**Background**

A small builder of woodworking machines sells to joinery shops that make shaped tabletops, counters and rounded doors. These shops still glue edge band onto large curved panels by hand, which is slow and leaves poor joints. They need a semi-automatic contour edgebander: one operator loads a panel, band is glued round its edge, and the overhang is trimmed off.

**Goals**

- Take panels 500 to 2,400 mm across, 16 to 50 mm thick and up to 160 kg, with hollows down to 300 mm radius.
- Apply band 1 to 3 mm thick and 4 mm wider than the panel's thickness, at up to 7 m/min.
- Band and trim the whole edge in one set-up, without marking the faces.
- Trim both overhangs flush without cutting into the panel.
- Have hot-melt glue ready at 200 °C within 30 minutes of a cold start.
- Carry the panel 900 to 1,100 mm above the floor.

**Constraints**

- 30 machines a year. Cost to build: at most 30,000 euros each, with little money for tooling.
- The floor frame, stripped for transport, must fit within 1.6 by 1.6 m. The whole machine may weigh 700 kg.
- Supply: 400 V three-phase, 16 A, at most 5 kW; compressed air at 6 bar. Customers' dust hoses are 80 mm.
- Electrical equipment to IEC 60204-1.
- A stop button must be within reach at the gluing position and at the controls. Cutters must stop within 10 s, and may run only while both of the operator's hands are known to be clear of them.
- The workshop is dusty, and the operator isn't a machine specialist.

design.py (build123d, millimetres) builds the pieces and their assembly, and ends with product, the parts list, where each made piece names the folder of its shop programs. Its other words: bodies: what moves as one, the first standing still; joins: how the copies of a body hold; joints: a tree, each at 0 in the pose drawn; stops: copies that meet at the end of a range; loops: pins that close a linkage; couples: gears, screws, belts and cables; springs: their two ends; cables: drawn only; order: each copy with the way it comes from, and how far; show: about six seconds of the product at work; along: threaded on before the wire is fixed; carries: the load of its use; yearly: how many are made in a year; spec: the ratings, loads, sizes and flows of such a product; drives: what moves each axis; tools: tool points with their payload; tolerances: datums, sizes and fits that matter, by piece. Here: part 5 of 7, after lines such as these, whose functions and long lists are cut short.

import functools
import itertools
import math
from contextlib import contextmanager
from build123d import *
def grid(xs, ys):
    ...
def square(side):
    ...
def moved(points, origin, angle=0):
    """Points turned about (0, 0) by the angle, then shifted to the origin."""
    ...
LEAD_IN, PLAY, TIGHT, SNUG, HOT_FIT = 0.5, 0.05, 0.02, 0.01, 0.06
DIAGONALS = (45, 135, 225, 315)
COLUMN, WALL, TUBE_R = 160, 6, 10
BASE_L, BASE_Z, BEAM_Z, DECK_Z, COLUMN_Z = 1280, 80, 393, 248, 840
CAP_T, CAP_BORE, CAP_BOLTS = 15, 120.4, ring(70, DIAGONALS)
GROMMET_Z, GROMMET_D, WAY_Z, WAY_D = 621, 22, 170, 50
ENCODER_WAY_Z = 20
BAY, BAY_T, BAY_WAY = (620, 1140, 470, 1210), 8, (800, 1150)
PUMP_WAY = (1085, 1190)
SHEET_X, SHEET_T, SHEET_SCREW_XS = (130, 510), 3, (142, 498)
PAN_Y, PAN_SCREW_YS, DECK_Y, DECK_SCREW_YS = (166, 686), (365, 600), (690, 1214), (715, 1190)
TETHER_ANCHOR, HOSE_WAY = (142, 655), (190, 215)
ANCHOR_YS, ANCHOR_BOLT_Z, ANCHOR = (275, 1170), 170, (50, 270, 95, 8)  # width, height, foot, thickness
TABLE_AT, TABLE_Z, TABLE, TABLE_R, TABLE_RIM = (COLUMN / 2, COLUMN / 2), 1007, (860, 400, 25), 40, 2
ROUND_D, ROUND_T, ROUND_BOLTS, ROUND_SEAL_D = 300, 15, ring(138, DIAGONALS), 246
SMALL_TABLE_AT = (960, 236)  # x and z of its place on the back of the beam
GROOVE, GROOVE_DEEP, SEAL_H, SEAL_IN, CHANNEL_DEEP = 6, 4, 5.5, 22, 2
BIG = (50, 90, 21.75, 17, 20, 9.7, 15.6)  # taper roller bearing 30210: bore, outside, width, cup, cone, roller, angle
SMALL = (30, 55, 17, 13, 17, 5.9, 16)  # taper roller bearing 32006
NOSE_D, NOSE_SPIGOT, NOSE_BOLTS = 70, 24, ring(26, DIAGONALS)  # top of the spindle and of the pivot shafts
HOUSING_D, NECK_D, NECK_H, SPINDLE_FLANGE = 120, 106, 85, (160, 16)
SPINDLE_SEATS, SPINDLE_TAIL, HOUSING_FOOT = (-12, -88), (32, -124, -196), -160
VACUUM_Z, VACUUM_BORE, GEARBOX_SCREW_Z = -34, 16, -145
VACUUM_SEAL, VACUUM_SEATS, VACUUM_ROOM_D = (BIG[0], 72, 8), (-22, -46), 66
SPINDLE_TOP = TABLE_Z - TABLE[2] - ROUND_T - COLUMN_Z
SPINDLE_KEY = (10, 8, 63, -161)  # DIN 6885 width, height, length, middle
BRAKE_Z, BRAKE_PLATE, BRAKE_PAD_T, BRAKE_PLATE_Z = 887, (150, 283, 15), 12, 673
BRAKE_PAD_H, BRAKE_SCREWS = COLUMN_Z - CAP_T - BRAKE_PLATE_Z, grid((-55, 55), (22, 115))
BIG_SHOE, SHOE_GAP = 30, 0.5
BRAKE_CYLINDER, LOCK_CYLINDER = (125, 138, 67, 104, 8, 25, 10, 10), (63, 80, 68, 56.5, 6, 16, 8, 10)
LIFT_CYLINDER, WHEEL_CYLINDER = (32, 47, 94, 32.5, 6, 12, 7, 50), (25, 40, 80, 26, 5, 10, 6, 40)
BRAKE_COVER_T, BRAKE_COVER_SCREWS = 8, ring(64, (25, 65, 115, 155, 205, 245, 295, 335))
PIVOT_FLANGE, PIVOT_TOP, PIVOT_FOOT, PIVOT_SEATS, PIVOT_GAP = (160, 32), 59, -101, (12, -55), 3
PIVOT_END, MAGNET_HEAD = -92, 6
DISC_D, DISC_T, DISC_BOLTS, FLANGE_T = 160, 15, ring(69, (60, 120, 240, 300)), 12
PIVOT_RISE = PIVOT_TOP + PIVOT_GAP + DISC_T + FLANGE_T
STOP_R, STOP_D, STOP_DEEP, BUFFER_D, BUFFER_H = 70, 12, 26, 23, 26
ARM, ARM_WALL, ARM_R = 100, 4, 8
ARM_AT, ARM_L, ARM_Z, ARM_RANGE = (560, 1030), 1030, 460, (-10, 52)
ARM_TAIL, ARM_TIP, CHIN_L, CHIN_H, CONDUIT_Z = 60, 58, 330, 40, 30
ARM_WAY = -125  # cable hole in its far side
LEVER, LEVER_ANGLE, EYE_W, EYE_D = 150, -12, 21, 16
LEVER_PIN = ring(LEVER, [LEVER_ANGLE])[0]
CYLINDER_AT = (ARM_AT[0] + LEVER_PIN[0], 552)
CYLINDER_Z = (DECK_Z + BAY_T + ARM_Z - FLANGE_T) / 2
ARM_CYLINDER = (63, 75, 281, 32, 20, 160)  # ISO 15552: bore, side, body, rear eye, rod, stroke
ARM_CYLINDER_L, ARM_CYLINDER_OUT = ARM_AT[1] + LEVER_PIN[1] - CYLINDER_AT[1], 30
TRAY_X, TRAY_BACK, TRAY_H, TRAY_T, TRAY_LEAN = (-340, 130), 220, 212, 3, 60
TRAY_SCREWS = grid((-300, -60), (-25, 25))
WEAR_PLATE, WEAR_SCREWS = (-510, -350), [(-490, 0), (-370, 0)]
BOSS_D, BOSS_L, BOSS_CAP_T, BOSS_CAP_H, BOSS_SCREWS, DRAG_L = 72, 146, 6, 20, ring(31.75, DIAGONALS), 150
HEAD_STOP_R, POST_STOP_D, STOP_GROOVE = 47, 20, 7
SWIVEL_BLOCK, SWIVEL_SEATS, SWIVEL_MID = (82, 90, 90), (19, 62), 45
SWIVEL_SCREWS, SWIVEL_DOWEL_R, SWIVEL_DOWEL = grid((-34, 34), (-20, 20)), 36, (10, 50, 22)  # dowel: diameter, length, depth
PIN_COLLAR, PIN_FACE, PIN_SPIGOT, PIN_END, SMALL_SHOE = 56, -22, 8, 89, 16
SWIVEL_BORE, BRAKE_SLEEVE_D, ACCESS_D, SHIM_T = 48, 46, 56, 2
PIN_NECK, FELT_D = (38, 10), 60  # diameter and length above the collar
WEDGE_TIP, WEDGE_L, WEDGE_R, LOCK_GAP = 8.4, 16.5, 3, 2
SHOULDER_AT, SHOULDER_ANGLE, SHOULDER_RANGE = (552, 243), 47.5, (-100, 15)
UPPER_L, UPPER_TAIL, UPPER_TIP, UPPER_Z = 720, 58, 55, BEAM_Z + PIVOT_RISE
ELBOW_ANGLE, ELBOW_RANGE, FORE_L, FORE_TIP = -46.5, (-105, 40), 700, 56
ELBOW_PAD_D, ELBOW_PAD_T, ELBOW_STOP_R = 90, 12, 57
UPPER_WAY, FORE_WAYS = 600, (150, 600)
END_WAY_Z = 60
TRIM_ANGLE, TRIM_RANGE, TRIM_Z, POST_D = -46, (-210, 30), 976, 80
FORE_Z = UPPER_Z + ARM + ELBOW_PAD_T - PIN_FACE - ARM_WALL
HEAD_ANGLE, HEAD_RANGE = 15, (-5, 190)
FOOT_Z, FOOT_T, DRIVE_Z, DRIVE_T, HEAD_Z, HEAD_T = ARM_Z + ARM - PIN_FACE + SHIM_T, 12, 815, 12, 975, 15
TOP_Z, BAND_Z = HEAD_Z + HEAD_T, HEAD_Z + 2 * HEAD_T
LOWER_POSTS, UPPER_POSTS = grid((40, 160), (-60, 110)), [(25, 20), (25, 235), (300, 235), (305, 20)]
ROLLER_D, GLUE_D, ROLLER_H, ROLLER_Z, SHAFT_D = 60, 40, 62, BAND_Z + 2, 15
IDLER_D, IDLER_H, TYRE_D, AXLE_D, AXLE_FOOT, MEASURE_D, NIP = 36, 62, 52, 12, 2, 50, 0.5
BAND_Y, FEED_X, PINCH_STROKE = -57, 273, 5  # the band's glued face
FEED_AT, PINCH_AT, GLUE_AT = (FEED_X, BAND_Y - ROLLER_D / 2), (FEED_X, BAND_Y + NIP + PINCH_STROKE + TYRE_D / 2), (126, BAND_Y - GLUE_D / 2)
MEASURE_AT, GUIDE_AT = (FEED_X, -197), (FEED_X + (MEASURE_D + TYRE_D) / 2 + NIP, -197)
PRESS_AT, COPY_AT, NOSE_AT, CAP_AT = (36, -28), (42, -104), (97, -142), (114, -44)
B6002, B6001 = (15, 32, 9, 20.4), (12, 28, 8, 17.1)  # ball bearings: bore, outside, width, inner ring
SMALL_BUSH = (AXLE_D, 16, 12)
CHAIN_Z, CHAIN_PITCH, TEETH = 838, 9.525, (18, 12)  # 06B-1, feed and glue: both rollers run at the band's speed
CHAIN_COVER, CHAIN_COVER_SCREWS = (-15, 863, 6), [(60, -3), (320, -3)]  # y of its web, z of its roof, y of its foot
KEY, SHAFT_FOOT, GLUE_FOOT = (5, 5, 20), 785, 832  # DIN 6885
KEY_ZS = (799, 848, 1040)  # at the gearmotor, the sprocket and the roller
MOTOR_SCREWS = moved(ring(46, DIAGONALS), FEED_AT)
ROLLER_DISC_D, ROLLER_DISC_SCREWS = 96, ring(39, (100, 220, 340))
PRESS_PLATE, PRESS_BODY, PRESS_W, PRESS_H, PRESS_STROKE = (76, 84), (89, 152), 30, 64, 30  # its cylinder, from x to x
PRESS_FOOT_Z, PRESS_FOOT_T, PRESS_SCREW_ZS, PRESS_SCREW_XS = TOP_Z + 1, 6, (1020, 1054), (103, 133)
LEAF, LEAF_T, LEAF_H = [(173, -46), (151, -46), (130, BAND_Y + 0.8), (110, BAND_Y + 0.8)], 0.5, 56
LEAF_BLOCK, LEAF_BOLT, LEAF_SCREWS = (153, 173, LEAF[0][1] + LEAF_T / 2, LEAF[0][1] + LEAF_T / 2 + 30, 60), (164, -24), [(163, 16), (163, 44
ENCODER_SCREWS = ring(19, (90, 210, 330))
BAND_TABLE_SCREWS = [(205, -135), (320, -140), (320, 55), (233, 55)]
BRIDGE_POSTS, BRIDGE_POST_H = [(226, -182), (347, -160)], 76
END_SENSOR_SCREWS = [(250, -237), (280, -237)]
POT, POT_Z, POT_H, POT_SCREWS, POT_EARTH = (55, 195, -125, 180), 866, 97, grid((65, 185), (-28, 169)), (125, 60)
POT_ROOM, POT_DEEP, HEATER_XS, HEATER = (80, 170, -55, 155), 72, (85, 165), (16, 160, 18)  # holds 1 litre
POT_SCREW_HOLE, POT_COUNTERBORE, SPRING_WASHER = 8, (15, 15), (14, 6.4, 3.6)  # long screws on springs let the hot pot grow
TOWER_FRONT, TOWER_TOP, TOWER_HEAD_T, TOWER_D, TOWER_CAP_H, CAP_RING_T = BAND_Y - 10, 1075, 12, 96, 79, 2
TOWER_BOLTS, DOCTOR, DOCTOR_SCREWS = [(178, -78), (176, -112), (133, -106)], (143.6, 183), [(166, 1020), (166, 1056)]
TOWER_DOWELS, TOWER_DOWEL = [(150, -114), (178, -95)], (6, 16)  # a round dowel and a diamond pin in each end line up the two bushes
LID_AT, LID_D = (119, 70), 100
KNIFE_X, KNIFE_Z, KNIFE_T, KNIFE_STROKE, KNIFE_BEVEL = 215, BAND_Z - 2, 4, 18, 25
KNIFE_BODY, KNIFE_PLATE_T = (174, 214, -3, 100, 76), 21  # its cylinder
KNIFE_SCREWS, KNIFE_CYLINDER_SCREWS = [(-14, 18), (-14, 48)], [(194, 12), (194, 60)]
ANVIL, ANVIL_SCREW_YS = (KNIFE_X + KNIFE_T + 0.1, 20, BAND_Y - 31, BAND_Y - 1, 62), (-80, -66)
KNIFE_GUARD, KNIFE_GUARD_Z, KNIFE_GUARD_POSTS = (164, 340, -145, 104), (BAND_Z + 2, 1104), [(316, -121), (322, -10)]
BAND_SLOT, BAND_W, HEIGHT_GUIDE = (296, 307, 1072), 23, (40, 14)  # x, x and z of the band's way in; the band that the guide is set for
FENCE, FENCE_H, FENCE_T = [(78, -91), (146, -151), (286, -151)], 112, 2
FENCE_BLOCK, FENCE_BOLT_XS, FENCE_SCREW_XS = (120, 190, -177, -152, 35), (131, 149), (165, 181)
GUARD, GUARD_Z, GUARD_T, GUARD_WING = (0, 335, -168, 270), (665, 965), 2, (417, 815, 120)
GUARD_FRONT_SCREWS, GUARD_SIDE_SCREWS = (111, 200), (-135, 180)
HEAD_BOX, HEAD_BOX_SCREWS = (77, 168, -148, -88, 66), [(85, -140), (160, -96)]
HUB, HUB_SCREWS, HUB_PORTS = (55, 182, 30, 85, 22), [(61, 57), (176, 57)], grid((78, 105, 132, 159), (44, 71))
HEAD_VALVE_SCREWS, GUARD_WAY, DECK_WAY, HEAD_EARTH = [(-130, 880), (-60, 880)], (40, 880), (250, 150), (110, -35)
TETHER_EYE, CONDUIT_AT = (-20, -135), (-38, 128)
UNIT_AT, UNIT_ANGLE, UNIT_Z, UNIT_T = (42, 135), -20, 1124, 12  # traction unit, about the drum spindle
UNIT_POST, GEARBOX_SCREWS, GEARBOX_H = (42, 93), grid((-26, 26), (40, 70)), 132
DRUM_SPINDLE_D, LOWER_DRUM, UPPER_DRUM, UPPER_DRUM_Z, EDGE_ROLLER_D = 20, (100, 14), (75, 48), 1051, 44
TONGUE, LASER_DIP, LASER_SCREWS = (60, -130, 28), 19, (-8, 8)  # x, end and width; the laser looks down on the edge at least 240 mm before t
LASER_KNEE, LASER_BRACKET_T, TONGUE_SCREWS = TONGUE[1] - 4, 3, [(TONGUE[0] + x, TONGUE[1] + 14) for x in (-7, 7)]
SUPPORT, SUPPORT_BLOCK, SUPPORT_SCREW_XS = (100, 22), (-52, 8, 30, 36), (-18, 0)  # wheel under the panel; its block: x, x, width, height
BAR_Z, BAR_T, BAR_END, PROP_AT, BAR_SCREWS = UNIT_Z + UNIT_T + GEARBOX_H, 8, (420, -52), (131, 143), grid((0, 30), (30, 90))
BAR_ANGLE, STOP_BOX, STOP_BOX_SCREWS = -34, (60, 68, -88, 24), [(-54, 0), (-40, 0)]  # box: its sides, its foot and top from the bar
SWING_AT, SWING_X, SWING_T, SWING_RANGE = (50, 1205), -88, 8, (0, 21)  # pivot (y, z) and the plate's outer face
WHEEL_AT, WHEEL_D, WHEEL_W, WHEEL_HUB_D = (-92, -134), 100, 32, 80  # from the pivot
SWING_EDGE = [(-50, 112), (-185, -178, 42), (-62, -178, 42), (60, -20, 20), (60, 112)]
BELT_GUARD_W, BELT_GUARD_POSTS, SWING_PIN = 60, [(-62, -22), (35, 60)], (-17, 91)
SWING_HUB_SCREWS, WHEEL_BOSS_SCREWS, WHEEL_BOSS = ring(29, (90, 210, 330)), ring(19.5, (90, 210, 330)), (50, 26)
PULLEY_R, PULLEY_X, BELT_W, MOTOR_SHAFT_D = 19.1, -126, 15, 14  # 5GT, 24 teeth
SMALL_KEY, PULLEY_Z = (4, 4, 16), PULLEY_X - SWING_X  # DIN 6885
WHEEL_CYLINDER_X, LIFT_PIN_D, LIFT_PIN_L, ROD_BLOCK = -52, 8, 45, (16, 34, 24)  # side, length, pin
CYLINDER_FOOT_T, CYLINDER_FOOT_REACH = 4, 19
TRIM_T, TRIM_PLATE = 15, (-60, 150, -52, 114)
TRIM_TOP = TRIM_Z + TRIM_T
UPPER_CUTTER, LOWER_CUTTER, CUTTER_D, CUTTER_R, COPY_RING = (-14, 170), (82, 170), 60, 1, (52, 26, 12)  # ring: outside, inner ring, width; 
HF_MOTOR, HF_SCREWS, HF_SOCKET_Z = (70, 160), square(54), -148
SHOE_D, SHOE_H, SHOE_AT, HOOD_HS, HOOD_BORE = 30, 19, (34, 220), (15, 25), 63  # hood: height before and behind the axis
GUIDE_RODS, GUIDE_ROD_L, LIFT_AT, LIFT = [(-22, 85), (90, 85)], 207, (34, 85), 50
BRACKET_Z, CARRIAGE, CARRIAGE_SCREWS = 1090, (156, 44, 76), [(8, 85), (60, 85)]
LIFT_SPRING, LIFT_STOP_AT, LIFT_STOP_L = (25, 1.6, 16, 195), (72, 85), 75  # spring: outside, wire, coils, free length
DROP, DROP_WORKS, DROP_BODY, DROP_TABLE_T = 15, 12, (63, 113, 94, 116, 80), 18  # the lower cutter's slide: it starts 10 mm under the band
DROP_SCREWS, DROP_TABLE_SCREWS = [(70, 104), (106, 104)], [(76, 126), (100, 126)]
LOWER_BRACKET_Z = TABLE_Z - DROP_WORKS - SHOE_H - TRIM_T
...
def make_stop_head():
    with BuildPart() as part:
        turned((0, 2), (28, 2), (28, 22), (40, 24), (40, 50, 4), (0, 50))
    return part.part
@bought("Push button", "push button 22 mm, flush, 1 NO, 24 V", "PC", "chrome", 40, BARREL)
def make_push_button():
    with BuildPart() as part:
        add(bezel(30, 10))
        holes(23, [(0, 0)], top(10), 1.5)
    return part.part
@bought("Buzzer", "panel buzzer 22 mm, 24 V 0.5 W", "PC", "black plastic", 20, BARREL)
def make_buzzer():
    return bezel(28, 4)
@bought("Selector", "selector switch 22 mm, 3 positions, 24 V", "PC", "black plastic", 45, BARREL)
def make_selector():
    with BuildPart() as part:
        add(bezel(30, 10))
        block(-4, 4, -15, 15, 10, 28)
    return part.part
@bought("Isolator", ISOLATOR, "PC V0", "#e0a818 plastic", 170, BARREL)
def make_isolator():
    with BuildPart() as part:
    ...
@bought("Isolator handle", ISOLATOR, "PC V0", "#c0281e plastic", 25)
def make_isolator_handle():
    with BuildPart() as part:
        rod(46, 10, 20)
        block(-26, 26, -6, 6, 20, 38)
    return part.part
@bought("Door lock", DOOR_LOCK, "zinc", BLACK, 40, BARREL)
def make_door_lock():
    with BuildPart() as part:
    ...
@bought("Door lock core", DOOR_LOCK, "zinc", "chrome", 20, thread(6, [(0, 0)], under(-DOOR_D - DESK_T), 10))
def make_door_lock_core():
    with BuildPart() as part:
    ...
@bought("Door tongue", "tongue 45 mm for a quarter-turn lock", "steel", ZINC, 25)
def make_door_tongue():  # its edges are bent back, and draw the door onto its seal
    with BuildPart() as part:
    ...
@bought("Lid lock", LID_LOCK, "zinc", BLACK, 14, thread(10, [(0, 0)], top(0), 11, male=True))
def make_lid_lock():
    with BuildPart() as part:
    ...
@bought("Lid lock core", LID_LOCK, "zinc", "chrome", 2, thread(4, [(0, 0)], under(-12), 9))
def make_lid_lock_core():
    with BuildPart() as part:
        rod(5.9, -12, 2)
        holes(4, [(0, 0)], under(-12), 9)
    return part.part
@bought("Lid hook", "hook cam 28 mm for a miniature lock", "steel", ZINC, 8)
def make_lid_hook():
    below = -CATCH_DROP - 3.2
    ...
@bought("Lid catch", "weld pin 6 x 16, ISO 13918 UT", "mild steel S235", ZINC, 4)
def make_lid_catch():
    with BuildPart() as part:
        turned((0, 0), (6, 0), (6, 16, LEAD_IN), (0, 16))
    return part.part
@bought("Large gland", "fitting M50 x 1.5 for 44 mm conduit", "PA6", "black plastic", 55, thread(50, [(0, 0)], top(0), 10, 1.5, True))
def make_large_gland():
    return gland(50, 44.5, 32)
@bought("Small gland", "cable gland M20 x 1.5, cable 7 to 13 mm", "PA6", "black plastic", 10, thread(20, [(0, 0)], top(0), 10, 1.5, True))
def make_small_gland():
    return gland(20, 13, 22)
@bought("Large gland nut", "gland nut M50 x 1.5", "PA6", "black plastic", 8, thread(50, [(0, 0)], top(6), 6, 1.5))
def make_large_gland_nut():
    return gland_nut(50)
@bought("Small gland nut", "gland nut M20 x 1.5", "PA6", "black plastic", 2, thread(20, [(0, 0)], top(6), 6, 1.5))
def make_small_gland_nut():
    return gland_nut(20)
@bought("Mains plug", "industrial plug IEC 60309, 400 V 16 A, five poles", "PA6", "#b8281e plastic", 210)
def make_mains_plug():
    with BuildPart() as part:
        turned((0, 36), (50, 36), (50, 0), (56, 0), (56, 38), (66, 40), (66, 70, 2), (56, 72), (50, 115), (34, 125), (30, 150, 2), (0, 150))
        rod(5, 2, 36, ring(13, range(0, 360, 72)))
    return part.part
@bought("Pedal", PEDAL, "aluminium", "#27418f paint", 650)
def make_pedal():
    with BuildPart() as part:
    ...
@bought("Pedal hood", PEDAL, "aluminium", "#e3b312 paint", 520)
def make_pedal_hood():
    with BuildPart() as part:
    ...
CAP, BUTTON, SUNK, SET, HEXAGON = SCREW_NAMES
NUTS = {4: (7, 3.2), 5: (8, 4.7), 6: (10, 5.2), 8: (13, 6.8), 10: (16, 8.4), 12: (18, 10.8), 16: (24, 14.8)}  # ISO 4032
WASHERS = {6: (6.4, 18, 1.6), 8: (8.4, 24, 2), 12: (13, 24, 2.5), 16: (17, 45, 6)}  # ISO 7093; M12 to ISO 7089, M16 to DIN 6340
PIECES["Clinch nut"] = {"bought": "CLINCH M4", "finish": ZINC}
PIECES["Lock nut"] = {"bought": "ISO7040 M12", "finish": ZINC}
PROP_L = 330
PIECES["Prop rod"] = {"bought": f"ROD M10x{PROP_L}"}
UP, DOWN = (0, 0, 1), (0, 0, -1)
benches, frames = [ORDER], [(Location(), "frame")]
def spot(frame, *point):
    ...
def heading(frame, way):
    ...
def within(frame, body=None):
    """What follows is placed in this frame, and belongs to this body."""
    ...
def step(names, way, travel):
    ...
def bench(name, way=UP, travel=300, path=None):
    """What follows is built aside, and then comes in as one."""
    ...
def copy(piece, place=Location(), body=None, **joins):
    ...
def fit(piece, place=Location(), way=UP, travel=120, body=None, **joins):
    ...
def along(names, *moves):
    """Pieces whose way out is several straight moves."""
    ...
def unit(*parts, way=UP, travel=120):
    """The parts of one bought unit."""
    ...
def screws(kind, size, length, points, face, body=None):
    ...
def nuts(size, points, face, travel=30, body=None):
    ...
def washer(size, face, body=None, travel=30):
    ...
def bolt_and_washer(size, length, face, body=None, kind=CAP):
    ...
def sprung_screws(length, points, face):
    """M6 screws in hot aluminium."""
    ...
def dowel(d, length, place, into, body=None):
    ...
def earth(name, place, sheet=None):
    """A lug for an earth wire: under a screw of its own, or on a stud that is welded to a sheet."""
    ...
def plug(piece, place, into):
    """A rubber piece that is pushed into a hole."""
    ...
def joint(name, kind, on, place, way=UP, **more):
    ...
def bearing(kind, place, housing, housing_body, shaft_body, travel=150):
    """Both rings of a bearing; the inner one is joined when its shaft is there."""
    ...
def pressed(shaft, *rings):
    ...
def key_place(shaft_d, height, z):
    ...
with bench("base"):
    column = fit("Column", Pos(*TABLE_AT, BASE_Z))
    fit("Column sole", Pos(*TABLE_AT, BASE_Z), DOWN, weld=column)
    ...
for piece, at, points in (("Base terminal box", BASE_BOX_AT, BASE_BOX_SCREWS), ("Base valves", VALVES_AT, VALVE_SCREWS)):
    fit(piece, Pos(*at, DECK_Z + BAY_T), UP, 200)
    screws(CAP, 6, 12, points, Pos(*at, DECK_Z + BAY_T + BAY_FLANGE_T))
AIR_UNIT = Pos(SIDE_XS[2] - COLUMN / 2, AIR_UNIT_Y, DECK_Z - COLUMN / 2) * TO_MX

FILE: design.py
fit("Air unit", AIR_UNIT, UP, 200)
screws(CAP, 6, 10, [(x, 0) for x in AIR_UNIT_SCREWS], AIR_UNIT * top(4))
for piece, ys in (("Pan", PAN_SCREW_YS), ("Perforated deck", DECK_SCREW_YS)):
    fit(piece, top(DECK_Z), (-1, 0, 0), 560)
    screws(BUTTON, 6, 10, grid(SHEET_SCREW_XS, ys), top(DECK_Z + SHEET_T))
for y in ANCHOR_YS:
    fit("Anchor bracket", Pos(BASE_L, y) * Rot(0, 0, 180), (1, 0, 0))  # on the side that lifts when a panel lies too far left
    bolt_and_washer(12, 30, Pos(BASE_L + ANCHOR[3], y, ANCHOR_BOLT_Z) * TO_X, kind=HEXAGON)
BASE_EYE = Pos(*TETHER_ANCHOR, DECK_Z + SHEET_T) * Rot(0, 0, 158)
fit("Tether eye", BASE_EYE)
screws(CAP, 6, 25, [(0, 0)], BASE_EYE * top(12))
plug("Grommet", Pos(TABLE_AT[0], 0, GROMMET_Z) * TO_MY, column)
plug("Grommet", Pos(*PUMP_WAY, DECK_Z + BAY_T), bay)
plug("Grommet", Pos(*ARM_AT, DECK_Z + ENCODER_WAY_Z) * TO_X * top(COLUMN / 2), pedestal)
plug("Large grommet", Pos(*HOSE_WAY, DECK_Z + SHEET_T), "Pan-1")
with within(Pos(*PUMP_AT, DECK_Z + BAY_T)):
    step([copy("Pump mount", Pos(*p)) for p in PUMP_FEET], UP, 40)
    fit("Vacuum pump", top(PUMP_MOUNT_H))
    nuts(6, PUMP_FEET, top(PUMP_MOUNT_H + 6), 15)

# ---- Table
SPINDLE = Pos(*TABLE_AT, COLUMN_Z)
with within(SPINDLE):
    joint("table", "hinge", "frame", Location())
    with bench("spindle cartridge", UP, 680):
        housing = fit("Spindle housing")
        fit("Vacuum seal", under(VACUUM_SEATS[0] + VACUUM_SEAL[2]), UP, 130, press=housing)
        fit("Vacuum seal", top(VACUUM_SEATS[1] - VACUUM_SEAL[2]), DOWN, 130, press=housing)
        upper = bearing("Large", top(SPINDLE_SEATS[0]), housing, "frame", "table")
        with bench("spindle with key", UP, 300):
            spindle = fit("Spindle", body="table")
            fit("Spindle key", key_place(SPINDLE_TAIL[0] - PLAY, SPINDLE_KEY[1], SPINDLE_KEY[3]), (1, 0, 0), 30, "table")
        pressed(spindle, upper, bearing("Large", under(SPINDLE_SEATS[1]), housing, "frame", "table"))
        fit("Large shaft nut", under(SPINDLE_SEATS[1] - BIG[2]), DOWN, body="table")
        fit("Dust seal", under(NECK_H), press=housing)
        TABLE_MOTOR = unit(copy("Table gearmotor", top(HOUSING_FOOT)), copy("Table gearmotor output", top(HOUSING_FOOT), "table"), way=DOWN)
        for angle in DIAGONALS:
            screws(SUNK, 8, 25, [(0, GEARBOX_SCREW_Z)], Rot(0, 0, angle) * TO_X * top(HOUSING_D / 2 - 1))
    screws(CAP, 10, 30, CAP_BOLTS, top(SPINDLE_FLANGE[1]))
    fit("Vacuum fitting", Pos(0, HOUSING_D / 2 - 1, VACUUM_Z) * TO_Y, (0, 1, 0), 60)
    fit("Brake plate", Pos(0, -COLUMN / 2 - BRAKE_PAD_T, BRAKE_PLATE_Z - COLUMN_Z) * TO_MY, (0, -1, 0))
    screws(SUNK, 8, 25, BRAKE_SCREWS, Pos(0, -COLUMN / 2 - BRAKE_PAD_T - BRAKE_PLATE[2], BRAKE_PLATE_Z - COLUMN_Z) * TO_MY)
BRAKE = Pos(TABLE_AT[0], -BRAKE_PAD_T - BRAKE_PLATE[2], BRAKE_Z) * TO_Y * Rot(0, 0, 180)
with within(BRAKE):
    joint("table brake", "slide", "frame", Location(), range=[0, SHOE_GAP])
    with bench("table brake", DOWN):
        BRAKE_DRIVE = unit(copy("Brake cylinder"), copy("Brake cylinder rod", body="table brake"), copy("Brake cylinder cover"))[:2]
        screws(BUTTON, 8, 16, BRAKE_COVER_SCREWS, under(-BRAKE_CYLINDER[2] - BRAKE_COVER_T))
        fit("Brake shoe", top(BRAKE_CYLINDER[6]), body="table brake")
    screws(CAP, 8, 80, square(BRAKE_CYLINDER[3]), under(-BRAKE_CYLINDER[2]))


def pivot(body, at, z, angle, span, **more):
    """A cartridge with its disc; z is the underside of the arm's tube."""
    turn, stops = Rot(0, 0, angle), []
    with within(Pos(*at, z - PIVOT_RISE)):
        joint(body, "hinge", "frame", Location(), range=list(span), **more)
        with bench(body + " cartridge"):
            housing = fit("Pivot housing")
            upper = bearing("Large", top(PIVOT_SEATS[0]), housing, "frame", body)
            shaft = fit("Pivot shaft", turn, UP, 200, body)
            pressed(shaft, upper, bearing("Large", under(PIVOT_SEATS[1]), housing, "frame", body))
            fit("Large shaft nut", under(PIVOT_SEATS[1] - BIG[2]), DOWN, body=body)
            fit("Dust seal", under(PIVOT_TOP), press=housing)
            if more:
                for p in SHOULDER_STOPS:
                    pin = dowel(STOP_D, 50, Pos(*p, PIVOT_FLANGE[1] - STOP_DEEP), housing)
                    stops.append(plug("Stop buffer", Pos(*p, PIVOT_FLANGE[1]), pin))
            else:
                fit("Encoder magnet", under(PIVOT_END), DOWN, 30, body)
            fit("Pivot end cap" if more else "Arm encoder", top(PIVOT_FOOT), DOWN, press=housing)
        screws(CAP, 10, 45, CAP_BOLTS, top(PIVOT_FLANGE[1]))
        with within(turn * top(PIVOT_TOP + PIVOT_GAP), body):
            disc = fit("Pivot disc")
            screws(SUNK, 10, 30, NOSE_BOLTS, top(DISC_T))
            return stops and (dowel(STOP_D, 30, Pos(0, STOP_R, DISC_T - 30), disc), *stops)


def earth_on_tube(name, x, tube):
    """On the far side of an arm."""
    earth(name, Pos(x, ARM / 2, ARM / 2) * TO_Y, tube)


def swivel(housing, housing_body, pin_body, braked=True):
    """Pin, bearings and nut; z runs into the housing."""
    near = bearing("Small", under(SWIVEL_SEATS[0]), housing, housing_body, pin_body, 60)
    with bench(f"pin in {housing}", DOWN, 130), within(Location(), pin_body):
        pin = fit("Swivel pin")
        fit("Felt ring", top(-PIN_NECK[1]), press=pin)
    if braked:
        fit("Brake sleeve", top(SWIVEL_SEATS[0]), body=pin_body, press=pin)
    pressed(pin, near, bearing("Small", top(SWIVEL_SEATS[1]), housing, housing_body, pin_body))
    fit("Small shaft nut", top(SWIVEL_SEATS[1] + SMALL[2]), body=pin_body)
    return pin


def lock(name, on):
    """The cylinder on a swivel block's side, whose shoe wedges in the pin's sleeve."""
    with within(Pos(0, -SWIVEL_BLOCK[1] / 2, SWIVEL_MID) * TO_Y * Rot(0, 0, -90)):
        joint(name, "slide", on, Location(), range=[0, LOCK_GAP])
        with bench(name, DOWN, 100):
            drive = unit(copy("Lock cylinder"), copy("Lock cylinder rod", body=name))
            fit("Lock cylinder cover", way=DOWN, travel=20, press=drive[0])
            fit("Lock shoe", top(LOCK_CYLINDER[6]), body=name)
        screws(CAP, 6, 70, square(LOCK_CYLINDER[3]), under(7 - LOCK_CYLINDER[2]))
    return drive

PIECES["Nip sleeve"], make_nip_sleeve = {**PIECES["Roller sleeve"], "finish": "black rubber"}, make_roller_sleeve


def idler(name, on, point, z, length=80, sleeve=None, steel=False):
    with within(Pos(*point, z)):
        joint(name, "hinge", on, Location())
        fit("Roller axle")
        with bench(name, UP, 70), within(top(AXLE_FOOT), name):
            roller = fit("Copy roller" if steel else "Idler roller")
            if sleeve:
                fit(sleeve, press=roller)
            if steel:
                fit("Small bush", way=DOWN, press=roller)
                fit("Small bush", top(IDLER_H - SMALL_BUSH[2]), press=roller)
        bolt_and_washer(6, length, top(AXLE_FOOT + IDLER_H + 0.3))


def roller_slide(name, place, stroke, feet):
    """A guided cylinder on the band table, with the foot that carries its roller."""
    body = f"{name.lower()} slide"
    with within(place):
        joint(body, "slide", "gluing head", Pos(PRESS_BODY[0], PRESS_AT[1], BAND_Z + PRESS_H / 2), (-1, 0, 0), range=[0, stroke])
        drive = unit(copy(f"{name} cylinder", top(BAND_Z)), copy(f"{name} slide", top(BAND_Z), body))
        screws(SUNK, 5, 25, feet, under(TOP_Z))
        fit("Pressure foot", body=body)
        screws(BUTTON, 5, 12, PRESS_PLATE_SCREWS, top(BAND_Z) * TO_MX * top(PRESS_FOOT_T - PRESS_PLATE[0]), body)
    return drive


# ---- Gluing arm
pivot("gluing arm", ARM_AT, ARM_Z, 0, ARM_RANGE)
GLUE_ARM, RAM = Pos(*ARM_AT, ARM_Z), Pos(*CYLINDER_AT, CYLINDER_Z) * Rot(0, 0, 90)
with within(RAM):
    joint("arm cylinder", "hinge", "frame", Location(), range=[-3, 6])
    joint("arm rod", "slide", "arm cylinder", Location(), (1, 0, 0), range=[-ARM_CYLINDER_OUT, ARM_CYLINDER[5] - ARM_CYLINDER_OUT])
    ARM_DRIVE = unit(copy("Arm cylinder", body="arm cylinder"), copy("Arm cylinder rod", body="arm rod"))
    bolt_and_washer(8, 16, top(EYE_W / 2 + 0.2))
with within(GLUE_ARM, "gluing arm"):
    with bench("gluing arm"):
        arm = fit("Arm tube")
        lever = fit("Arm lever", top(-FLANGE_T), DOWN, weld=arm)
        fit("Cylinder post", Pos(*LEVER_PIN) * under(-FLANGE_T), DOWN, weld=lever)
        gussets = [fit("Arm gusset", Pos(CHIN_X, y) * TO_MY, DOWN, weld=arm) for y in (CHIN_HALF, ARM_WALL - CHIN_HALF)]
        chin = fit("Arm chin", Pos(CHIN_X, 0), DOWN, weld=gussets)
        boss = fit("Swivel boss", Pos(-ARM_L, 0) * under(ARM), DOWN, 160, weld=[arm, chin])
        head_stop = fit("Head stop", Pos(-ARM_L - HEAD_STOP_R, 0, ARM), weld=arm)
        nose = fit("Arm nose", Pos(CHIN_X, 0) * TO_MX, (-1, 0, 0), weld=[arm, chin])
        fit("Tube end", Pos(ARM_TAIL, 0) * TO_X, (1, 0, 0), weld=arm)
        earth_on_tube("gluing arm", ARM_WAY - 110, arm)
    screws(CAP, 10, 25, DISC_BOLTS, top(0))
    bolt_and_washer(8, 16, Pos(*LEVER_PIN) * under(CYLINDER_Z - EYE_W / 2 - 0.2 - ARM_Z))
    plug("Conduit sleeve", Pos(CHIN_X - ARM_WALL, 0, CONDUIT_Z) * TO_MX, nose)
    plug("Large grommet", Pos(ARM_WAY, ARM / 2, ARM / 2) * TO_Y, arm)
    fit("Coil tray", top(ARM))
    fit("Wear plate", top(ARM))
    screws(BUTTON, 4, 8, TRAY_SCREWS + WEAR_SCREWS, top(ARM + TRAY_T))
    with within(Pos(-ARM_L, 0) * under(ARM)):
        head_pin = swivel(boss, "gluing arm", "gluing head", braked=False)
        fit("Boss cap", top(BOSS_L))
        screws(CAP, 4, 14, BOSS_SCREWS, top(BOSS_L + BOSS_CAP_T))
        with bench("drag screw", UP, 120):
            drag = fit("Drag screw", top(PIN_END))
            nuts(12, [(0, 0)], under(BOSS_L + BOSS_CAP_H + NUTS[12][1]), 100)

# ---- Gluing head
HEAD = Pos(ARM_AT[0] - ARM_L, ARM_AT[1]) * Rot(0, 0, HEAD_ANGLE)
UNIT = Pos(*UNIT_AT) * Rot(0, 0, UNIT_ANGLE)
SWING = Pos(SWING_X, *SWING_AT) * TO_X
WHEEL_RAM = Pos(WHEEL_CYLINDER_X, WHEEL_CYLINDER_Y, SWING_AT[1] + SWING_PIN[1]) * TO_Y
HEAD_EYE = Pos(*TETHER_EYE, FOOT_Z - 12) * Rot(0, 0, -37)
STATION = Pos(*BAR_END, BAR_Z) * Rot(0, 0, BAR_ANGLE)
PINCH = Pos(*PINCH_AT) * Rot(0, 0, 90) * Pos(-PRESS_AT[0], -PRESS_AT[1])
ROLLERS = {"feed roller": FEED_AT, "glue roller": GLUE_AT}
with within(HEAD, "gluing head"):
    joint("gluing head", "hinge", "gluing arm", top(ARM_Z + ARM), range=list(HEAD_RANGE), holds_by=[drag, head_pin])
    fit("Head shim", top(FOOT_Z - SHIM_T))
    with bench("gluing head"):
        deck = fit("Head deck", top(HEAD_Z))
        plug("Large grommet", Pos(*DECK_WAY, TOP_Z), deck)
        step([copy("Pot spacer", Pos(*p, POT_TOP)) for p in POT_SCREWS], DOWN, 30)
        with bench("glue pot", DOWN), within(top(POT_Z)):
            fit("Pot bush", Pos(*GLUE_AT), DOWN, press=fit("Glue pot"))
            fit("Pot plug", Pos(GLUE_AT[0], POT[2], GLUE_WAY_Z) * TO_MY, (0, -1, 0))
            for x in HEATER_XS:
                fit("Heater", Pos(x, POT[3], 12) * TO_Y, (0, 1, 0), 180)
            screws(CAP, 5, 12, [(x, -12 - HEATER[2]) for x in HEATER_XS], TO_Y * top(POT[3] + 2))
            fit("Thermocouple", Pos(sum(HEATER_XS) / 2, POT[3], 12) * TO_Y, (0, 1, 0))
            earth("pot", Pos(POT_EARTH[0], POT[3], POT_EARTH[1]) * TO_Y)
        sprung_screws(110, seen_from_below(POT_SCREWS), under(POT_Z + POT_COUNTERBORE[1]))
        for name, point in ROLLERS.items():
            joint(name, "hinge", "gluing head", Pos(*point, TOP_Z))
        feed_ring = bearing(6002, Pos(*FEED_AT, TOP_Z - B6002[2]), deck, "gluing head", "feed roller", 40)
        pressed(fit("Feed shaft", Pos(*FEED_AT), travel=260, body="feed roller"), feed_ring)
        fit("Glue shaft", Pos(*GLUE_AT), travel=260, body="glue roller")
        fit("Chain cover", way=DOWN)  # the head is built upside down, so it lies on the pot until the drive plate comes
        SPROCKETS = {}
        for (name, point), piece in zip(ROLLERS.items(), ("Sprocket", "Glue sprocket")):
            with within(Pos(*point), name):
                fit("Key", key_place(SHAFT_D, KEY[1], KEY_ZS[1]), (1, 0, 0), 15)
                SPROCKETS[name] = fit(piece, top(CHAIN_Z), DOWN, 100)
                screws(SET, 5, 8, [(0, 14)], top(CHAIN_Z) * TO_MY * top(SHAFT_D / 2 + 8))
        chain = copy("Chain", top(CHAIN_Z))
        benches[-1].append({"put": [chain], "in_place": "threaded"})
        fit("Key", Pos(*FEED_AT) * key_place(SHAFT_D, KEY[1], KEY_ZS[0]), (1, 0, 0), 15, "feed roller")
        step([copy("Upper post", Pos(*p, DRIVE_Z + DRIVE_T)) for p in UPPER_POSTS], DOWN, 100)
        screws(SUNK, 8, 30, UPPER_POSTS, top(TOP_Z))
        with bench("glue tower"):
            tower = fit("Glue tower", top(POT_TOP))
            round_at, diamond_at = TOWER_DOWELS
            lands_across = Rot(0, 0, math.degrees(math.atan2(diamond_at[1] - round_at[1], diamond_at[0] - round_at[0])))
            for face in (top(TOWER_TOP), under(POT_TOP)):
                dowel(*TOWER_DOWEL, Pos(*round_at) * face * top(-TOWER_DOWEL[1] / 2), tower)
                fit("Diamond pin", Pos(*diamond_at) * lands_across * face, heading(face, UP), 20, press=tower)
            fit("Doctor blade", Pos(0, TOWER_FRONT + 2) * TO_MY, (0, 1, 0))
            screws(BUTTON, 4, 10, seen_from_below(DOCTOR_SCREWS), TO_Y * top(TOWER_FRONT + 2))
        with bench("pot lid"), within(Pos(*LID_AT, TOP_Z)):
            fit("Pot lid", rests=deck)
            fit("Ball knob", top(4))
            screws(BUTTON, 8, 20, [(0, 0)], under(-4))
        fit("Roller disc", Pos(*COPY_AT, TOP_Z))
        screws(SUNK, 5, 25, moved(ROLLER_DISC_SCREWS, COPY_AT), top(BAND_Z))
        with bench("band table"):
            fit("Band table", top(TOP_Z))
            fit("Counter knife", Pos(ANVIL[0], 0, BAND_Z))
            screws(SUNK, 6, 25, [(ANVIL[0] + ANVIL[1] / 2, -y) for y in ANVIL_SCREW_YS], under(TOP_Z))
            with within(Pos(*MEASURE_AT, TOP_Z)):
                joint("measuring wheel", "hinge", "gluing head", Location())
                unit(copy("Band encoder"), copy("Band encoder shaft", body="measuring wheel"), way=DOWN)
                screws(SUNK, 4, 20, ENCODER_SCREWS, top(HEAD_T))
                fit("Measuring wheel", top(HEAD_T + 1), body="measuring wheel")
                screws(SET, 5, 8, [(0, HEAD_T + 25)], TO_X * top(13), "measuring wheel")
            joint("knife", "slide", "gluing head", Pos(KNIFE_RODS[0][0], 0, BAND_Z - KNIFE_RODS[0][1]), (0, -1, 0), range=[0, KNIFE_STROKE])
            KNIFE_DRIVE = unit(copy("Knife cylinder", top(BAND_Z)), copy("Knife slide", top(BAND_Z), "knife"))
            screws(CAP, 6, 90, KNIFE_CYLINDER_SCREWS, top(BAND_Z + KNIFE_BODY[4]))
            fit("Knife", Pos(KNIFE_X, 0, KNIFE_Z) * TO_X, body="knife")
            screws(BUTTON, 5, 12, KNIFE_SCREWS, Pos(KNIFE_X + KNIFE_T, 0, KNIFE_Z) * TO_X, "knife")
            PRESS_DRIVE = roller_slide("Pressure", Location(), PRESS_STROKE, PRESS_FEET)
            PINCH_DRIVE = roller_slide("Pinch", PINCH, PINCH_STROKE, PINCH_FEET)
            with bench("band guide"), within(top(BAND_Z)):
                fit("Guide block")
                fit("Band guide", way=(0, -1, 0))
                screws(BUTTON, 4, 8, LEAF_SCREWS, TO_MY * top(LEAF_T - LEAF_BLOCK[2]))
            screws(CAP, 6, 70, [LEAF_BOLT], top(BAND_Z + LEAF_BLOCK[4]))
        screws(SUNK, 6, 25, BAND_TABLE_SCREWS, top(BAND_Z))
        with bench("tower head"):
            fit("Small bush", Pos(*GLUE_AT, TOWER_TOP), press=fit("Tower head", top(TOWER_TOP)))
        sprung_screws(140, TOWER_BOLTS, top(TOWER_TOP + TOWER_HEAD_T))
        with within(Pos(*CAP_AT, TOWER_TOP + TOWER_HEAD_T)):
            fit("Cap ring")
            fit("Tower cap", top(CAP_RING_T))
            screws(CAP, 6, 90, [(0, 0)], top(CAP_RING_T + TOWER_CAP_H))
        with within(Pos(*FEED_AT), "feed roller"):
            fit("Key", key_place(SHAFT_D, KEY[1], KEY_ZS[2]), (1, 0, 0), 15)
            fit("Feed roller", top(ROLLER_Z))
            bolt_and_washer(6, 12, top(ROLLER_Z + ROLLER_H - 8))
        with bench("fence"), within(top(BAND_Z)):
            fit("Fence block")
            fit("Fence", way=(0, 1, 0))
            screws(BUTTON, 5, 12, [(x, -20) for x in FENCE_SCREW_XS], TO_Y * top(FENCE[1][1] + FENCE_T / 2))
        screws(CAP, 6, 45, [(x, sum(FENCE_BLOCK[2:4]) / 2) for x in FENCE_BOLT_XS], top(BAND_Z + FENCE_BLOCK[4]))
        for name, place, sleeve_name in (("pressure", Location(), "Roller sleeve"), ("pinch", PINCH, "Nip sleeve")):
            with within(place, f"{name} slide"):
                fit("Roller stool", Pos(*PRESS_AT, PRESS_FOOT_Z + PRESS_FOOT_T))
                idler(f"{name} roller", f"{name} slide", PRESS_AT, BAND_Z, sleeve=sleeve_name)
        idler("copy roller", "gluing head", COPY_AT, BAND_Z, 90, steel=True)
        idler("nose roller", "gluing head", NOSE_AT, BAND_Z)
        idler("guide roller", "gluing head", GUIDE_AT, BAND_Z, sleeve="Guide sleeve")
        fit("Band end sensor", top(BAND_Z))
        screws(CAP, 4, 45, END_SENSOR_SCREWS, top(BAND_Z + 32))
        step([copy("Bridge post", Pos(*p, BAND_Z)) for p in BRIDGE_POSTS], UP, 100)
        fit("Band bridge", top(BAND_Z + BRIDGE_POST_H))
        screws(CAP, 6, 90, BRIDGE_POSTS, top(BAND_Z + BRIDGE_POST_H + 6))
        with bench("height guide"), within(Pos(*KNIFE_GUARD_POSTS[0], BAND_Z)):
            fit("Knife guard post")
            fit("Height guide", top(BAND_W + 0.5))
            screws(SET, 5, 12, [(0, BAND_W + 0.5 + HEIGHT_GUIDE[1] / 2)], TO_X * top(18))
        fit("Knife guard post", Pos(*KNIFE_GUARD_POSTS[1], BAND_Z))
        fit("Knife guard")
        screws(CAP, 6, 110, KNIFE_GUARD_POSTS, top(KNIFE_GUARD_Z[1]))
        with within(UNIT):
            fit("Support block", way=DOWN, travel=50)
            screws(SUNK, 6, 25, SUPPORT_SCREWS, top(TOP_Z))
        with bench("prop", UP, 40):
            fit("Prop rod", Pos(*PROP_AT, HEAD_Z + PROP_L))
            nuts(10, [(0, 0)], Pos(*PROP_AT) * under(TOP_Z + NUTS[10][1]))
            nuts(10, [PROP_AT], top(BAR_Z - NUTS[10][1]), 60)
        with bench("unit on its posts"):
            fit("Unit plate", top(UNIT_Z))
            with within(UNIT):
                fit("Laser bracket", way=DOWN, travel=60)
                screws(BUTTON, 4, 10, seen_from_below(TONGUE_SCREWS), under(UNIT_Z - LASER_BRACKET_T))
                fit("Joint laser", LASER, heading(LASER, UP))
                screws(CAP, 4, 25, [(x, 0) for x in LASER_SCREWS], LASER * top(20))
            step([copy(piece, UNIT * Pos(*p, TOP_Z)) for piece, p in (("Drum spindle", (0, 0)), ("Unit post", UNIT_POST))], DOWN, 30)
            screws(SUNK, 8, 25, in_unit([(0, 0), UNIT_POST]), top(UNIT_Z + UNIT_T))
            with bench("traction unit"), within(UNIT):
                WHEEL_MOTOR = unit(copy("Wheel gearmotor", top(UNIT_Z + UNIT_T)), copy("Wheel gearmotor shaft", SWING, "wheel motor"))
                fit("Top bar", UNIT.inverse() * top(BAR_Z))
                screws(CAP, 6, 20, BAR_SCREWS, top(BAR_Z + BAR_T))
                with within(SWING, "wheel lift"):
                    joint("wheel motor", "hinge", "gluing head", Location())
                    joint("wheel lift", "hinge", "gluing head", Location(), DOWN, range=list(SWING_RANGE))
                    joint("traction wheel", "hinge", "wheel lift", Pos(*WHEEL_AT))
                    with bench("swing plate", DOWN):
                        swing = fit("Swing plate")
                        fit("Wheel shroud", Pos(*WHEEL_AT, SWING_T), weld=swing)
                        dowel(LIFT_PIN_D, LIFT_PIN_L, Pos(*SWING_PIN, WHEEL_CYLINDER_X + ROD_BLOCK[0] / 2 - SWING_X - LIFT_PIN_L), swing)
                        fit("Swing hub", top(SWING_T))
                        screws(SUNK, 4, 16, seen_from_below(SWING_HUB_SCREWS), under(0))
                        with bench("wheel boss", DOWN), within(Pos(*WHEEL_AT)):
                            boss = fit("Wheel boss", FLIP * Rot(0, 0, 180))
                            rings = [bearing(6001, top(2 - WHEEL_BOSS[1]), boss, "wheel lift", "traction wheel", 40)]
                            fit("Bearing spacer", top(2 - WHEEL_BOSS[1] + B6001[2]))
                            fit("Inner spacer", top(2 - WHEEL_BOSS[1] + B6001[2]), body="traction wheel")
                            rings.append(bearing(6001, top(-B6001[2]), boss, "wheel lift", "traction wheel", 40))
                        screws(SUNK, 4, 16, moved(WHEEL_BOSS_SCREWS, WHEEL_AT), top(SWING_T))
                        with within(Pos(*WHEEL_AT), "traction wheel"):
                            with bench("traction wheel"):
                                wheel = fit("Traction wheel")
                                fit("Wheel tyre", top(SWING_T + 3), press=wheel)  # stretched on over adhesive
                            pressed(wheel, *rings)  # against a tube that reaches the far inner ring through the boss's lip
                            fit("Small key", key_place(B6001[0], SMALL_KEY[1], PULLEY_Z), (1, 0, 0), 15)
                            wheel_pulley = fit("Wheel pulley", top(PULLEY_Z), DOWN)
                            screws(SET, 4, 10, [(0, 0)], top(PULLEY_Z) * TO_Y * top(B6001[0] / 2 + 10))
                    fit("Circlip", top(-1.95), DOWN, body="gluing head", snap=WHEEL_MOTOR[0])
                    fit("Key", key_place(MOTOR_SHAFT_D, KEY[1], PULLEY_Z + 5), (1, 0, 0), 15, "wheel motor")
                    motor_pulley = fit("Motor pulley", top(PULLEY_Z), DOWN, body="wheel motor")
                    screws(SET, 4, 6, [(0, -15)], top(PULLEY_Z) * TO_Y * top(MOTOR_SHAFT_D / 2 + 6), "wheel motor")
                    belt = copy("Wheel belt", top(PULLEY_Z))
                    benches[-1].append({"put": [belt], "in_place": "wound"})  # it is endless, and slides on together with both pulleys
                    step([copy("Guard spacer", Pos(*p, GUARD_T - BELT_GUARD_W)) for p in BELT_GUARD_POSTS], DOWN, 70)
                    with bench("belt guard", DOWN):
                        belt_guard = fit("Belt guard", top(-BELT_GUARD_W))
                        fit("Belt guard rim", top(GUARD_T - BELT_GUARD_W), weld=belt_guard)
                        fit("Belt guard top", Pos(0, SWING_EDGE[0][1]) * TO_Y, (0, 1, 0), weld=belt_guard)
                    screws(CAP, 6, 70, seen_from_below(BELT_GUARD_POSTS), under(-BELT_GUARD_W))
            with within(UNIT):
                screws(CAP, 6, 25, seen_from_below(GEARBOX_SCREWS), under(UNIT_Z))
                fit("Upper drum", top(UPPER_DRUM_Z), DOWN)
                fit("Drum screw", TO_X * Pos(0, UPPER_DRUM_Z + UPPER_DRUM[1] - 10, DRUM_SPINDLE_D / 2), (1, 0, 0), 40)
                joint("edge roller", "hinge", "gluing head", top(TOP_Z + LOWER_DRUM[1]))
                fit("Edge roller", top(TOP_Z + LOWER_DRUM[1]), DOWN, body="edge roller")
                fit("Lower drum", top(TOP_Z), DOWN, glue="Drum spindle-1")  # retaining compound
        screws(CAP, 8, 30, seen_from_below(in_unit([(0, 0), UNIT_POST])), under(HEAD_Z))
        nuts(10, [PROP_AT], top(BAR_Z + BAR_T), 40)
        with within(UNIT * WHEEL_RAM):
            joint("wheel rod", "slide", "gluing head", Location(), range=[0, WHEEL_CYLINDER[7]])
            with bench("wheel cylinder", (1, 0, 0), 20):
                WHEEL_LIFT = unit(copy("Wheel cylinder"), copy("Wheel cylinder rod", body="wheel rod"))
                fit("Wheel cylinder cover", way=DOWN, travel=20, press=WHEEL_LIFT[0])
                fit("Cylinder foot", travel=40)
                screws(BUTTON, 5, 12, WHEEL_CYLINDER_SCREWS, top(CYLINDER_FOOT_T))
                fit("Rod block", top(WHEEL_CYLINDER[6]), body="wheel rod")
            screws(BUTTON, 5, 12, [(x, CYLINDER_FOOT_REACH) for x, _ in WHEEL_CYLINDER_SCREWS], TO_MY * top(CYLINDER_FOOT_T - WHEEL_CYLINDER[1] / 2))
        with within(STATION):
            face = Pos(STOP_BOX[0] / 2, 0, -44) * TO_X
            unit(copy("Stop station"), copy("Stop station collar", face), copy("Stop station button", face), way=(1, 0, 0), travel=60)
            fit("Start button", top(STOP_BOX[3]), travel=30)
            screws(CAP, 5, 16, STOP_BOX_SCREWS, top(BAR_T))
        with bench("drive plate", DOWN), within(top(DRIVE_Z)):
            fit("Drive plate")
            step([copy("Lower post", Pos(*p, FOOT_Z + FOOT_T - DRIVE_Z)) for p in LOWER_POSTS], DOWN, 50)
            screws(SUNK, 8, 25, LOWER_POSTS, top(DRIVE_T))
            FEED_MOTOR = unit(copy("Feed gearmotor", Pos(*FEED_AT)), copy("Feed gearmotor output", Pos(*FEED_AT), "feed roller"), way=DOWN)
            screws(BUTTON, 6, 25, MOTOR_SCREWS, top(DRIVE_T))
        screws(SUNK, 8, 25, seen_from_below(UPPER_POSTS), under(DRIVE_Z))
        screws(CAP, 4, 20, seen_from_below(CHAIN_COVER_SCREWS), under(DRIVE_Z))
        nuts(4, CHAIN_COVER_SCREWS, top(DRIVE_Z + DRIVE_T + GUARD_T), 12)
        with bench("head foot", DOWN):
            foot = fit("Head foot", top(FOOT_Z))
            fit("Head terminal box", top(FOOT_Z + FOOT_T))
            screws(CAP, 5, 16, HEAD_BOX_SCREWS, top(FOOT_Z + FOOT_T + 6))
            fit("Sensor hub", top(FOOT_Z + FOOT_T))
            screws(CAP, 4, 30, HUB_SCREWS, top(FOOT_Z + FOOT_T + HUB[4]))
            earth("head", Pos(*HEAD_EARTH, FOOT_Z + FOOT_T) * Rot(0, 0, -90))
            fit("Tether eye", HEAD_EYE, DOWN)
            screws(CAP, 6, 20, [(0, 0)], HEAD_EYE * FLIP)
            plug("Conduit sleeve", Pos(*CONDUIT_AT) * under(FOOT_Z), foot)
        screws(SUNK, 8, 25, seen_from_below(LOWER_POSTS), under(FOOT_Z))
    bolt_and_washer(16, 35, top(FOOT_Z + FOOT_T))
    with bench("rear guard", (1, 1, 0), 200):
        plug("Large grommet", TO_X * Pos(*GUARD_WAY, GUARD[1]), fit("Rear guard"))
        (y0, z), (y1, _) = HEAD_VALVE_SCREWS
        fit("Head valves", Pos(GUARD[1], (y0 + y1) / 2, z) * TO_X * Rot(0, 0, 90), (1, 0, 0))
        screws(CAP, 4, 20, HEAD_VALVE_SCREWS, TO_X * top(GUARD[1] + 12))
        nuts(4, [(-y, z) for y, z in HEAD_VALVE_SCREWS], TO_MX * top(GUARD_T - GUARD[1]))
    along([copy("Front guard")], (-30, 0, 0), (0, 0, -69), (0, -460, 0))
    z = DRIVE_Z + DRIVE_T / 2
    screws(BUTTON, 5, 12, [(x, z) for x in GUARD_FRONT_SCREWS], TO_MY * top(-GUARD[2]))
    screws(BUTTON, 5, 12, [(x, -z) for x in GUARD_FRONT_SCREWS], TO_Y * top(GUARD[3]))
    screws(BUTTON, 5, 12, [(-y, z) for y in GUARD_SIDE_SCREWS], TO_MX * top(-GUARD[0]))
    screws(BUTTON, 5, 12, [(y, z) for y in (-20, GUARD_SIDE_SCREWS[1])], TO_X * top(GUARD[1]))
    with within(UNIT * Pos(SUPPORT_BLOCK[0], SUPPORT_Y, SUPPORT_Z) * TO_MX):
        joint("support wheel", "hinge", "gluing head", top(SUPPORT[1] / 2))
        unit(copy("Support wheel hub"), copy("Support wheel", body="support wheel"), travel=60)
        screws(CAP, 10, 40, [(0, 0)], top(SUPPORT[1] + 2))

# ---- Trimming arm
SHOULDER_PINS = pivot("shoulder", SHOULDER_AT, UPPER_Z, SHOULDER_ANGLE, SHOULDER_RANGE, holds_by="hand")
UPPER = Pos(*SHOULDER_AT, UPPER_Z) * Rot(0, 0, SHOULDER_ANGLE)
FORE = UPPER * Pos(UPPER_L, 0, FORE_Z - UPPER_Z) * Rot(0, 0, ELBOW_ANGLE)
TRIM = FORE * Pos(FORE_L, 0, -FORE_Z) * Rot(0, 0, TRIM_ANGLE)
with within(UPPER, "shoulder"):
    with bench("upper arm"):
        upper_arm = fit("Upper arm")
        fit("Shoulder flange", top(-FLANGE_T), DOWN, weld=upper_arm)
        elbow_pad = fit("Elbow pad", Pos(UPPER_L, 0, ARM), weld=upper_arm)
        tail = fit("Upper arm end", Pos(-UPPER_TAIL, 0) * TO_MX, (-1, 0, 0), weld=upper_arm)
        fit("Tube end", Pos(UPPER_L + UPPER_TIP, 0) * TO_X, (1, 0, 0), weld=upper_arm)
        earth_on_tube("upper arm", UPPER_WAY - 110, upper_arm)
        plug("Large grommet", Pos(-UPPER_TAIL - ARM_WALL, 0, END_WAY_Z) * TO_MX, tail)
        plug("Large grommet", Pos(UPPER_WAY, ARM / 2, ARM / 2) * TO_Y, upper_arm)
    screws(CAP, 10, 25, DISC_BOLTS, top(0))
with within(FORE, "elbow"):
    joint("elbow", "hinge", "shoulder", Location(), range=list(ELBOW_RANGE), holds_by="hand")  # its air brake holds it until a lever is pulled, and is drawn off
    with bench("forearm"):
        forearm = fit("Forearm")
        fit("Post pad", Pos(FORE_L, 0, ARM - ARM_WALL - ELBOW_PAD_T), (1, 0, 0), weld=forearm)
        fit("Tube end", Pos(FORE_L + FORE_TIP, 0) * TO_X, (1, 0, 0), weld=forearm)
        elbow_stop = fit("Elbow stop", Pos(ELBOW_STOP_R, 0), travel=160, weld=forearm)
        earth_on_tube("forearm", FORE_WAYS[0] - 110, forearm)
        with within(top(ARM_WALL) * Rot(0, 0, -90)):
            elbow_block = fit("Swivel block", way=(0, -1, 0))
            fit("Block shim", top(SWIVEL_BLOCK[2]), (0, -1, 0))
            screws(BUTTON, 6, 16, SWIVEL_SCREWS, top(ARM - ARM_WALL))
            screws(BUTTON, 6, 16, SWIVEL_SCREWS, under(-ARM_WALL))
            swivel(elbow_block, "elbow", "shoulder")
            ELBOW_LOCK = lock("elbow brake", "elbow")
        plug("Hole plug", top(ARM), forearm)
        for x in FORE_WAYS:
            plug("Large grommet", Pos(x, ARM / 2, ARM / 2) * TO_Y, forearm)
with within(UPPER * Pos(UPPER_L, 0), "shoulder"):
    bolt_and_washer(16, 35, under(ARM))
    benches[-1][-2]["travel"] = benches[-1][-1]["travel"] = ARM + 40
    plug("Hole plug", under(0), upper_arm)
with within(FORE * Pos(FORE_L, 0, ARM), "elbow"):
    fit("Post shim")
    trimmer_post = fit("Trimmer post", top(SHIM_T))
with within(TRIM * top(TRIM_Z - SWIVEL_BLOCK[2]), "trimmer"):
    joint("trimmer", "hinge", "elbow", Location(), range=list(TRIM_RANGE), holds_by="hand")  # braked like the elbow
    with bench("trimmer swivel"):
        trim_block = fit("Swivel block")
        swivel(trim_block, "trimmer", "elbow")
        trim_dowel = dowel(*SWIVEL_DOWEL[:2], Pos(0, SWIVEL_DOWEL_R) * under(SWIVEL_DOWEL[2]), trim_block)
        TRIM_LOCK = lock("trimmer brake", "trimmer")
with within(FORE * Pos(FORE_L, 0), "elbow"):
    screws(CAP, 16, 180, [(0, 0)], under(ARM - ARM_WALL - ELBOW_PAD_T))
    plug("Hole plug", under(0), forearm)


def cutter_motor(name, on, place, plug_angle):
    """Motor, hood, cutter, copy ring and shoe on a bracket, whose back lies on z = 0."""
    shoe_at = spot(place.inverse(), *SHOE_AT)[:2]
    with within(place):
        joint(name, "hinge", on, Location())
        joint(name + " ring", "hinge", on, top(RING_Z + COPY_RING[2] / 2))
        drive = unit(copy("Cutter motor"), copy("Cutter motor shaft", body=name), copy("Cutter motor plug", TO_X * Pos(0, HF_SOCKET_Z, HF_MOTOR[0] / 2 + 6) * Rot(0, 0, plug_angle)), way=DOWN)[:2]
        fit("Cutter hood", top(TRIM_T))
        for points, height, length in zip((HOOD_FRONT, HOOD_BACK), HOOD_HS, (40, 50)):
            screws(SUNK, 5, length, points, top(TRIM_T + height))
        fit("Cutter", top(CUTTER_OUT - CUTTER_H), body=name)
        unit(copy("Copy ring hub", top(RING_Z), name), copy("Copy ring", top(RING_Z), name + " ring"), travel=40)
        washer(12, top(SHAFT_STEP + 1), name)
        fit("Lock nut", top(SHAFT_STEP + 1 + WASHERS[12][2]), travel=30, body=name)
        fit("Copy shoe", Pos(*shoe_at, TRIM_T))
        screws(CAP, 6, 25, [(0, 0)], Pos(*shoe_at) * FLIP)
    return drive

with within(TRIM, "trimmer"):
    with bench("trimmer plate"):
        fit("Trimmer plate", top(TRIM_Z))
        joint("cutter lift", "slide", "trimmer", Pos(*LIFT_AT, BRACKET_Z), range=[-LIFT, 0])
        LIFT_DRIVE = unit(copy("Lift cylinder", Pos(*LIFT_AT, TRIM_Z) * Rot(0, 0, -90)), copy("Lift cylinder rod", Pos(*LIFT_AT, TRIM_Z + LIFT), "cutter lift"), way=DOWN)
        screws(CAP, 6, 25, moved(square(LIFT_CYLINDER[3]), LIFT_AT), top(TRIM_TOP))
        step([copy("Guide rod", Pos(*p, TRIM_TOP)) for p in GUIDE_RODS], UP, 50)
        screws(CAP, 8, 30, seen_from_below(GUIDE_RODS), under(TRIM_Z))
        joint("cutter drop", "slide", "trimmer", Pos(sum(DROP_BODY[:2]) / 2, DROP_BODY[3], TRIM_Z - DROP_BODY[4] / 2), range=[0, DROP])
        DROP_DRIVE = unit(copy("Drop slide", top(TRIM_Z)), copy("Drop slide table", top(TRIM_Z), "cutter drop"), way=DOWN)
        screws(SUNK, 6, 25, DROP_SCREWS, top(TRIM_TOP))
        with within(Location(), "cutter drop"):
            with bench("lower bracket", (0, 1, 0), 60):
                fit("Lower bracket", top(LOWER_BRACKET_Z))
                LOWER_MOTOR = cutter_motor("lower cutter", "cutter drop", Pos(*LOWER_CUTTER, LOWER_BRACKET_Z), 125)
            screws(CAP, 5, 25, DROP_TABLE_SCREWS, top(LOWER_BRACKET_Z + TRIM_T))
    screws(SUNK, 6, 25, SWIVEL_SCREWS, top(TRIM_TOP))
    LIFT_SPRINGS = [fit("Lift spring", Pos(*p, TRIM_TOP), travel=220) for p in GUIDE_RODS]
    with within(Location(), "cutter lift"):
        fit("Lift spacer", Pos(*LIFT_AT, LIFT_TIP))
        with bench("carriage"):
            fit("Motor bracket", top(BRACKET_Z))
            carriage = fit("Carriage", top(BRACKET_Z + TRIM_T))
            screws(CAP, 8, 30, seen_from_below(CARRIAGE_SCREWS), under(BRACKET_Z))
            for z in (0, CARRIAGE[2] - BALL_BUSH[2]):
                step([copy("Ball bush", Pos(*p, BRACKET_Z + TRIM_T + z), press=carriage) for p in GUIDE_RODS], UP, 100)
            UPPER_MOTOR = cutter_motor("upper cutter", "cutter lift", Pos(*UPPER_CUTTER) * under(BRACKET_Z + TRIM_T) * Rot(0, 0, 180), 180)
        screws(CAP, 8, 90, [LIFT_AT], top(BRACKET_Z + TRIM_T))
    BRIDGE_Z = TRIM_TOP + GUIDE_ROD_L
    fit("Trimmer bridge", top(BRIDGE_Z))
    screws(SUNK, 8, 30, GUIDE_RODS, top(BRIDGE_Z + TRIM_T))
    fit("Lift stop", Pos(*LIFT_STOP_AT, BRACKET_Z + TRIM_T + CARRIAGE[2] + LIFT_STOP_L), travel=50)
    nuts(6, [LIFT_STOP_AT], top(BRIDGE_Z + TRIM_T), 55)
    with bench("trimmer cover", path=[(0, 0, TRIM_T + 1), (0, -220, 0)]), within(top(TRIM_Z)):
        cover = fit("Trimmer cover")
        hood = fit("Dust hood", way=(-1, 0, 0), weld=cover)
        fit("Dust hood back", way=(-1, 0, 0), weld=hood)
        fit("Dust outlet", Pos(COVER[0] - DUST[0] / 2, DUST[2], DUST_Z) * TO_MY, (0, -1, 0), weld=hood)
        plug("Small grommet", TO_MY * Pos(*LEVER_WAY, -COVER[2]), cover)
    screws(BUTTON, 5, 10, [(y, BRIDGE_Z + TRIM_T / 2) for y in COVER_SCREW_YS], TO_X * top(COVER[1]))
    screws(BUTTON, 5, 10, [(-y, BRIDGE_Z + TRIM_T / 2) for y in COVER_SCREW_YS] + [(-COVER_LOW_SCREW_Y, TRIM_Z + TRIM_T / 2)], TO_MX * top(-COVER[0]))
    screws(BUTTON, 5, 10, COVER_FOOT_SCREWS, top(TRIM_TOP + COVER_T))
    with within(Pos(0, BAR_Y, BRIDGE_Z + TRIM_T + HANDLE_D / 2)):
        with bench("handlebar"):
            handlebar = fit("Handlebar")
            step([copy("Handlebar sleeve", Pos(x, 0, -HANDLE_D / 2), weld=handlebar) for x in HANDLE_BOLT_XS], UP, 40)
            for x in BAR_WAY_XS:
                plug("Bar grommet", TO_MY * Pos(x, 0, HANDLE_D / 2), handlebar)
        screws(CAP, 6, 35, [(x, 0) for x in HANDLE_BOLT_XS], top(HANDLE_D / 2))
        for end, way in zip(HANDLEBAR, (-1, 1)):
            outward = Plane((end - 12 * way, 0, 0), UP, (way, 0, 0)).location
            fit("Grip", outward * top(-4 - GRIP_L), (way, 0, 0), 170, press=handlebar)
            fit("Hand lever", outward, (way, 0, 0), 40)
            screws(SET, 5, 8, [(0, 4)], outward * TO_MY * top(HANDLE_D / 2 + 8))
    fit("Trimmer terminal box", top(TRIM_TOP))
    fit("Start button", Pos(*TRIM_BUTTON_AT, TRIM_TOP + TRIM_BOX[4]), travel=30)
    screws(CAP, 5, 16, TRIM_BOX_SCREWS, top(TRIM_TOP + 6))
    earth("trimmer", Pos(*TRIM_EARTH, TRIM_TOP) * Rot(0, 0, 180))

# ---- Table top: for panels of 500 mm to 1.1 m the small table is screwed on in place of the vacuum table, at the same height
# The support wheel reaches up to 87 mm in under the panel's edge, and either table must turn clear of it
with within(SPINDLE * top(SPINDLE_TOP), "table"):
    round_table = fit("Round table")
    screws(SUNK, 10, 30, NOSE_BOLTS, top(ROUND_T))  # with flange sealant on the spindle's nose
    fit("Round table seal", top(ROUND_T - GROOVE_DEEP), glue=round_table)
    table = fit("Vacuum table", top(ROUND_T))
    screws(CAP, 8, 25, ROUND_BOLTS, under(0))
    fit("Table seal", top(ROUND_T + TABLE[2] - GROOVE_DEEP), press=table)
with within(Pos(SMALL_TABLE_AT[0], COLUMN, SMALL_TABLE_AT[1]) * TO_Y):
    with bench("small table", UP, 60):
        fit("Round table seal", top(TABLE[2] - GROOVE_DEEP), glue=fit("Small table"))
    fit("Star knob", top(TABLE[2]), travel=50)

# ---- Desk and pedal
DESK, PEDAL_PLACE = Pos(*DESK_AT), Pos(*PEDAL_AT) * Rot(0, 0, PEDAL_ANGLE)
STRUT = Pos(DESK_W - DESK_T - STRUT_RISE, *STRUT_FOOT) * Rot(math.degrees(math.atan2(STRUT_FOOT[0] - STRUT_TOP[0], STRUT_TOP[1] - STRUT_FOOT[1])), 0, 0)
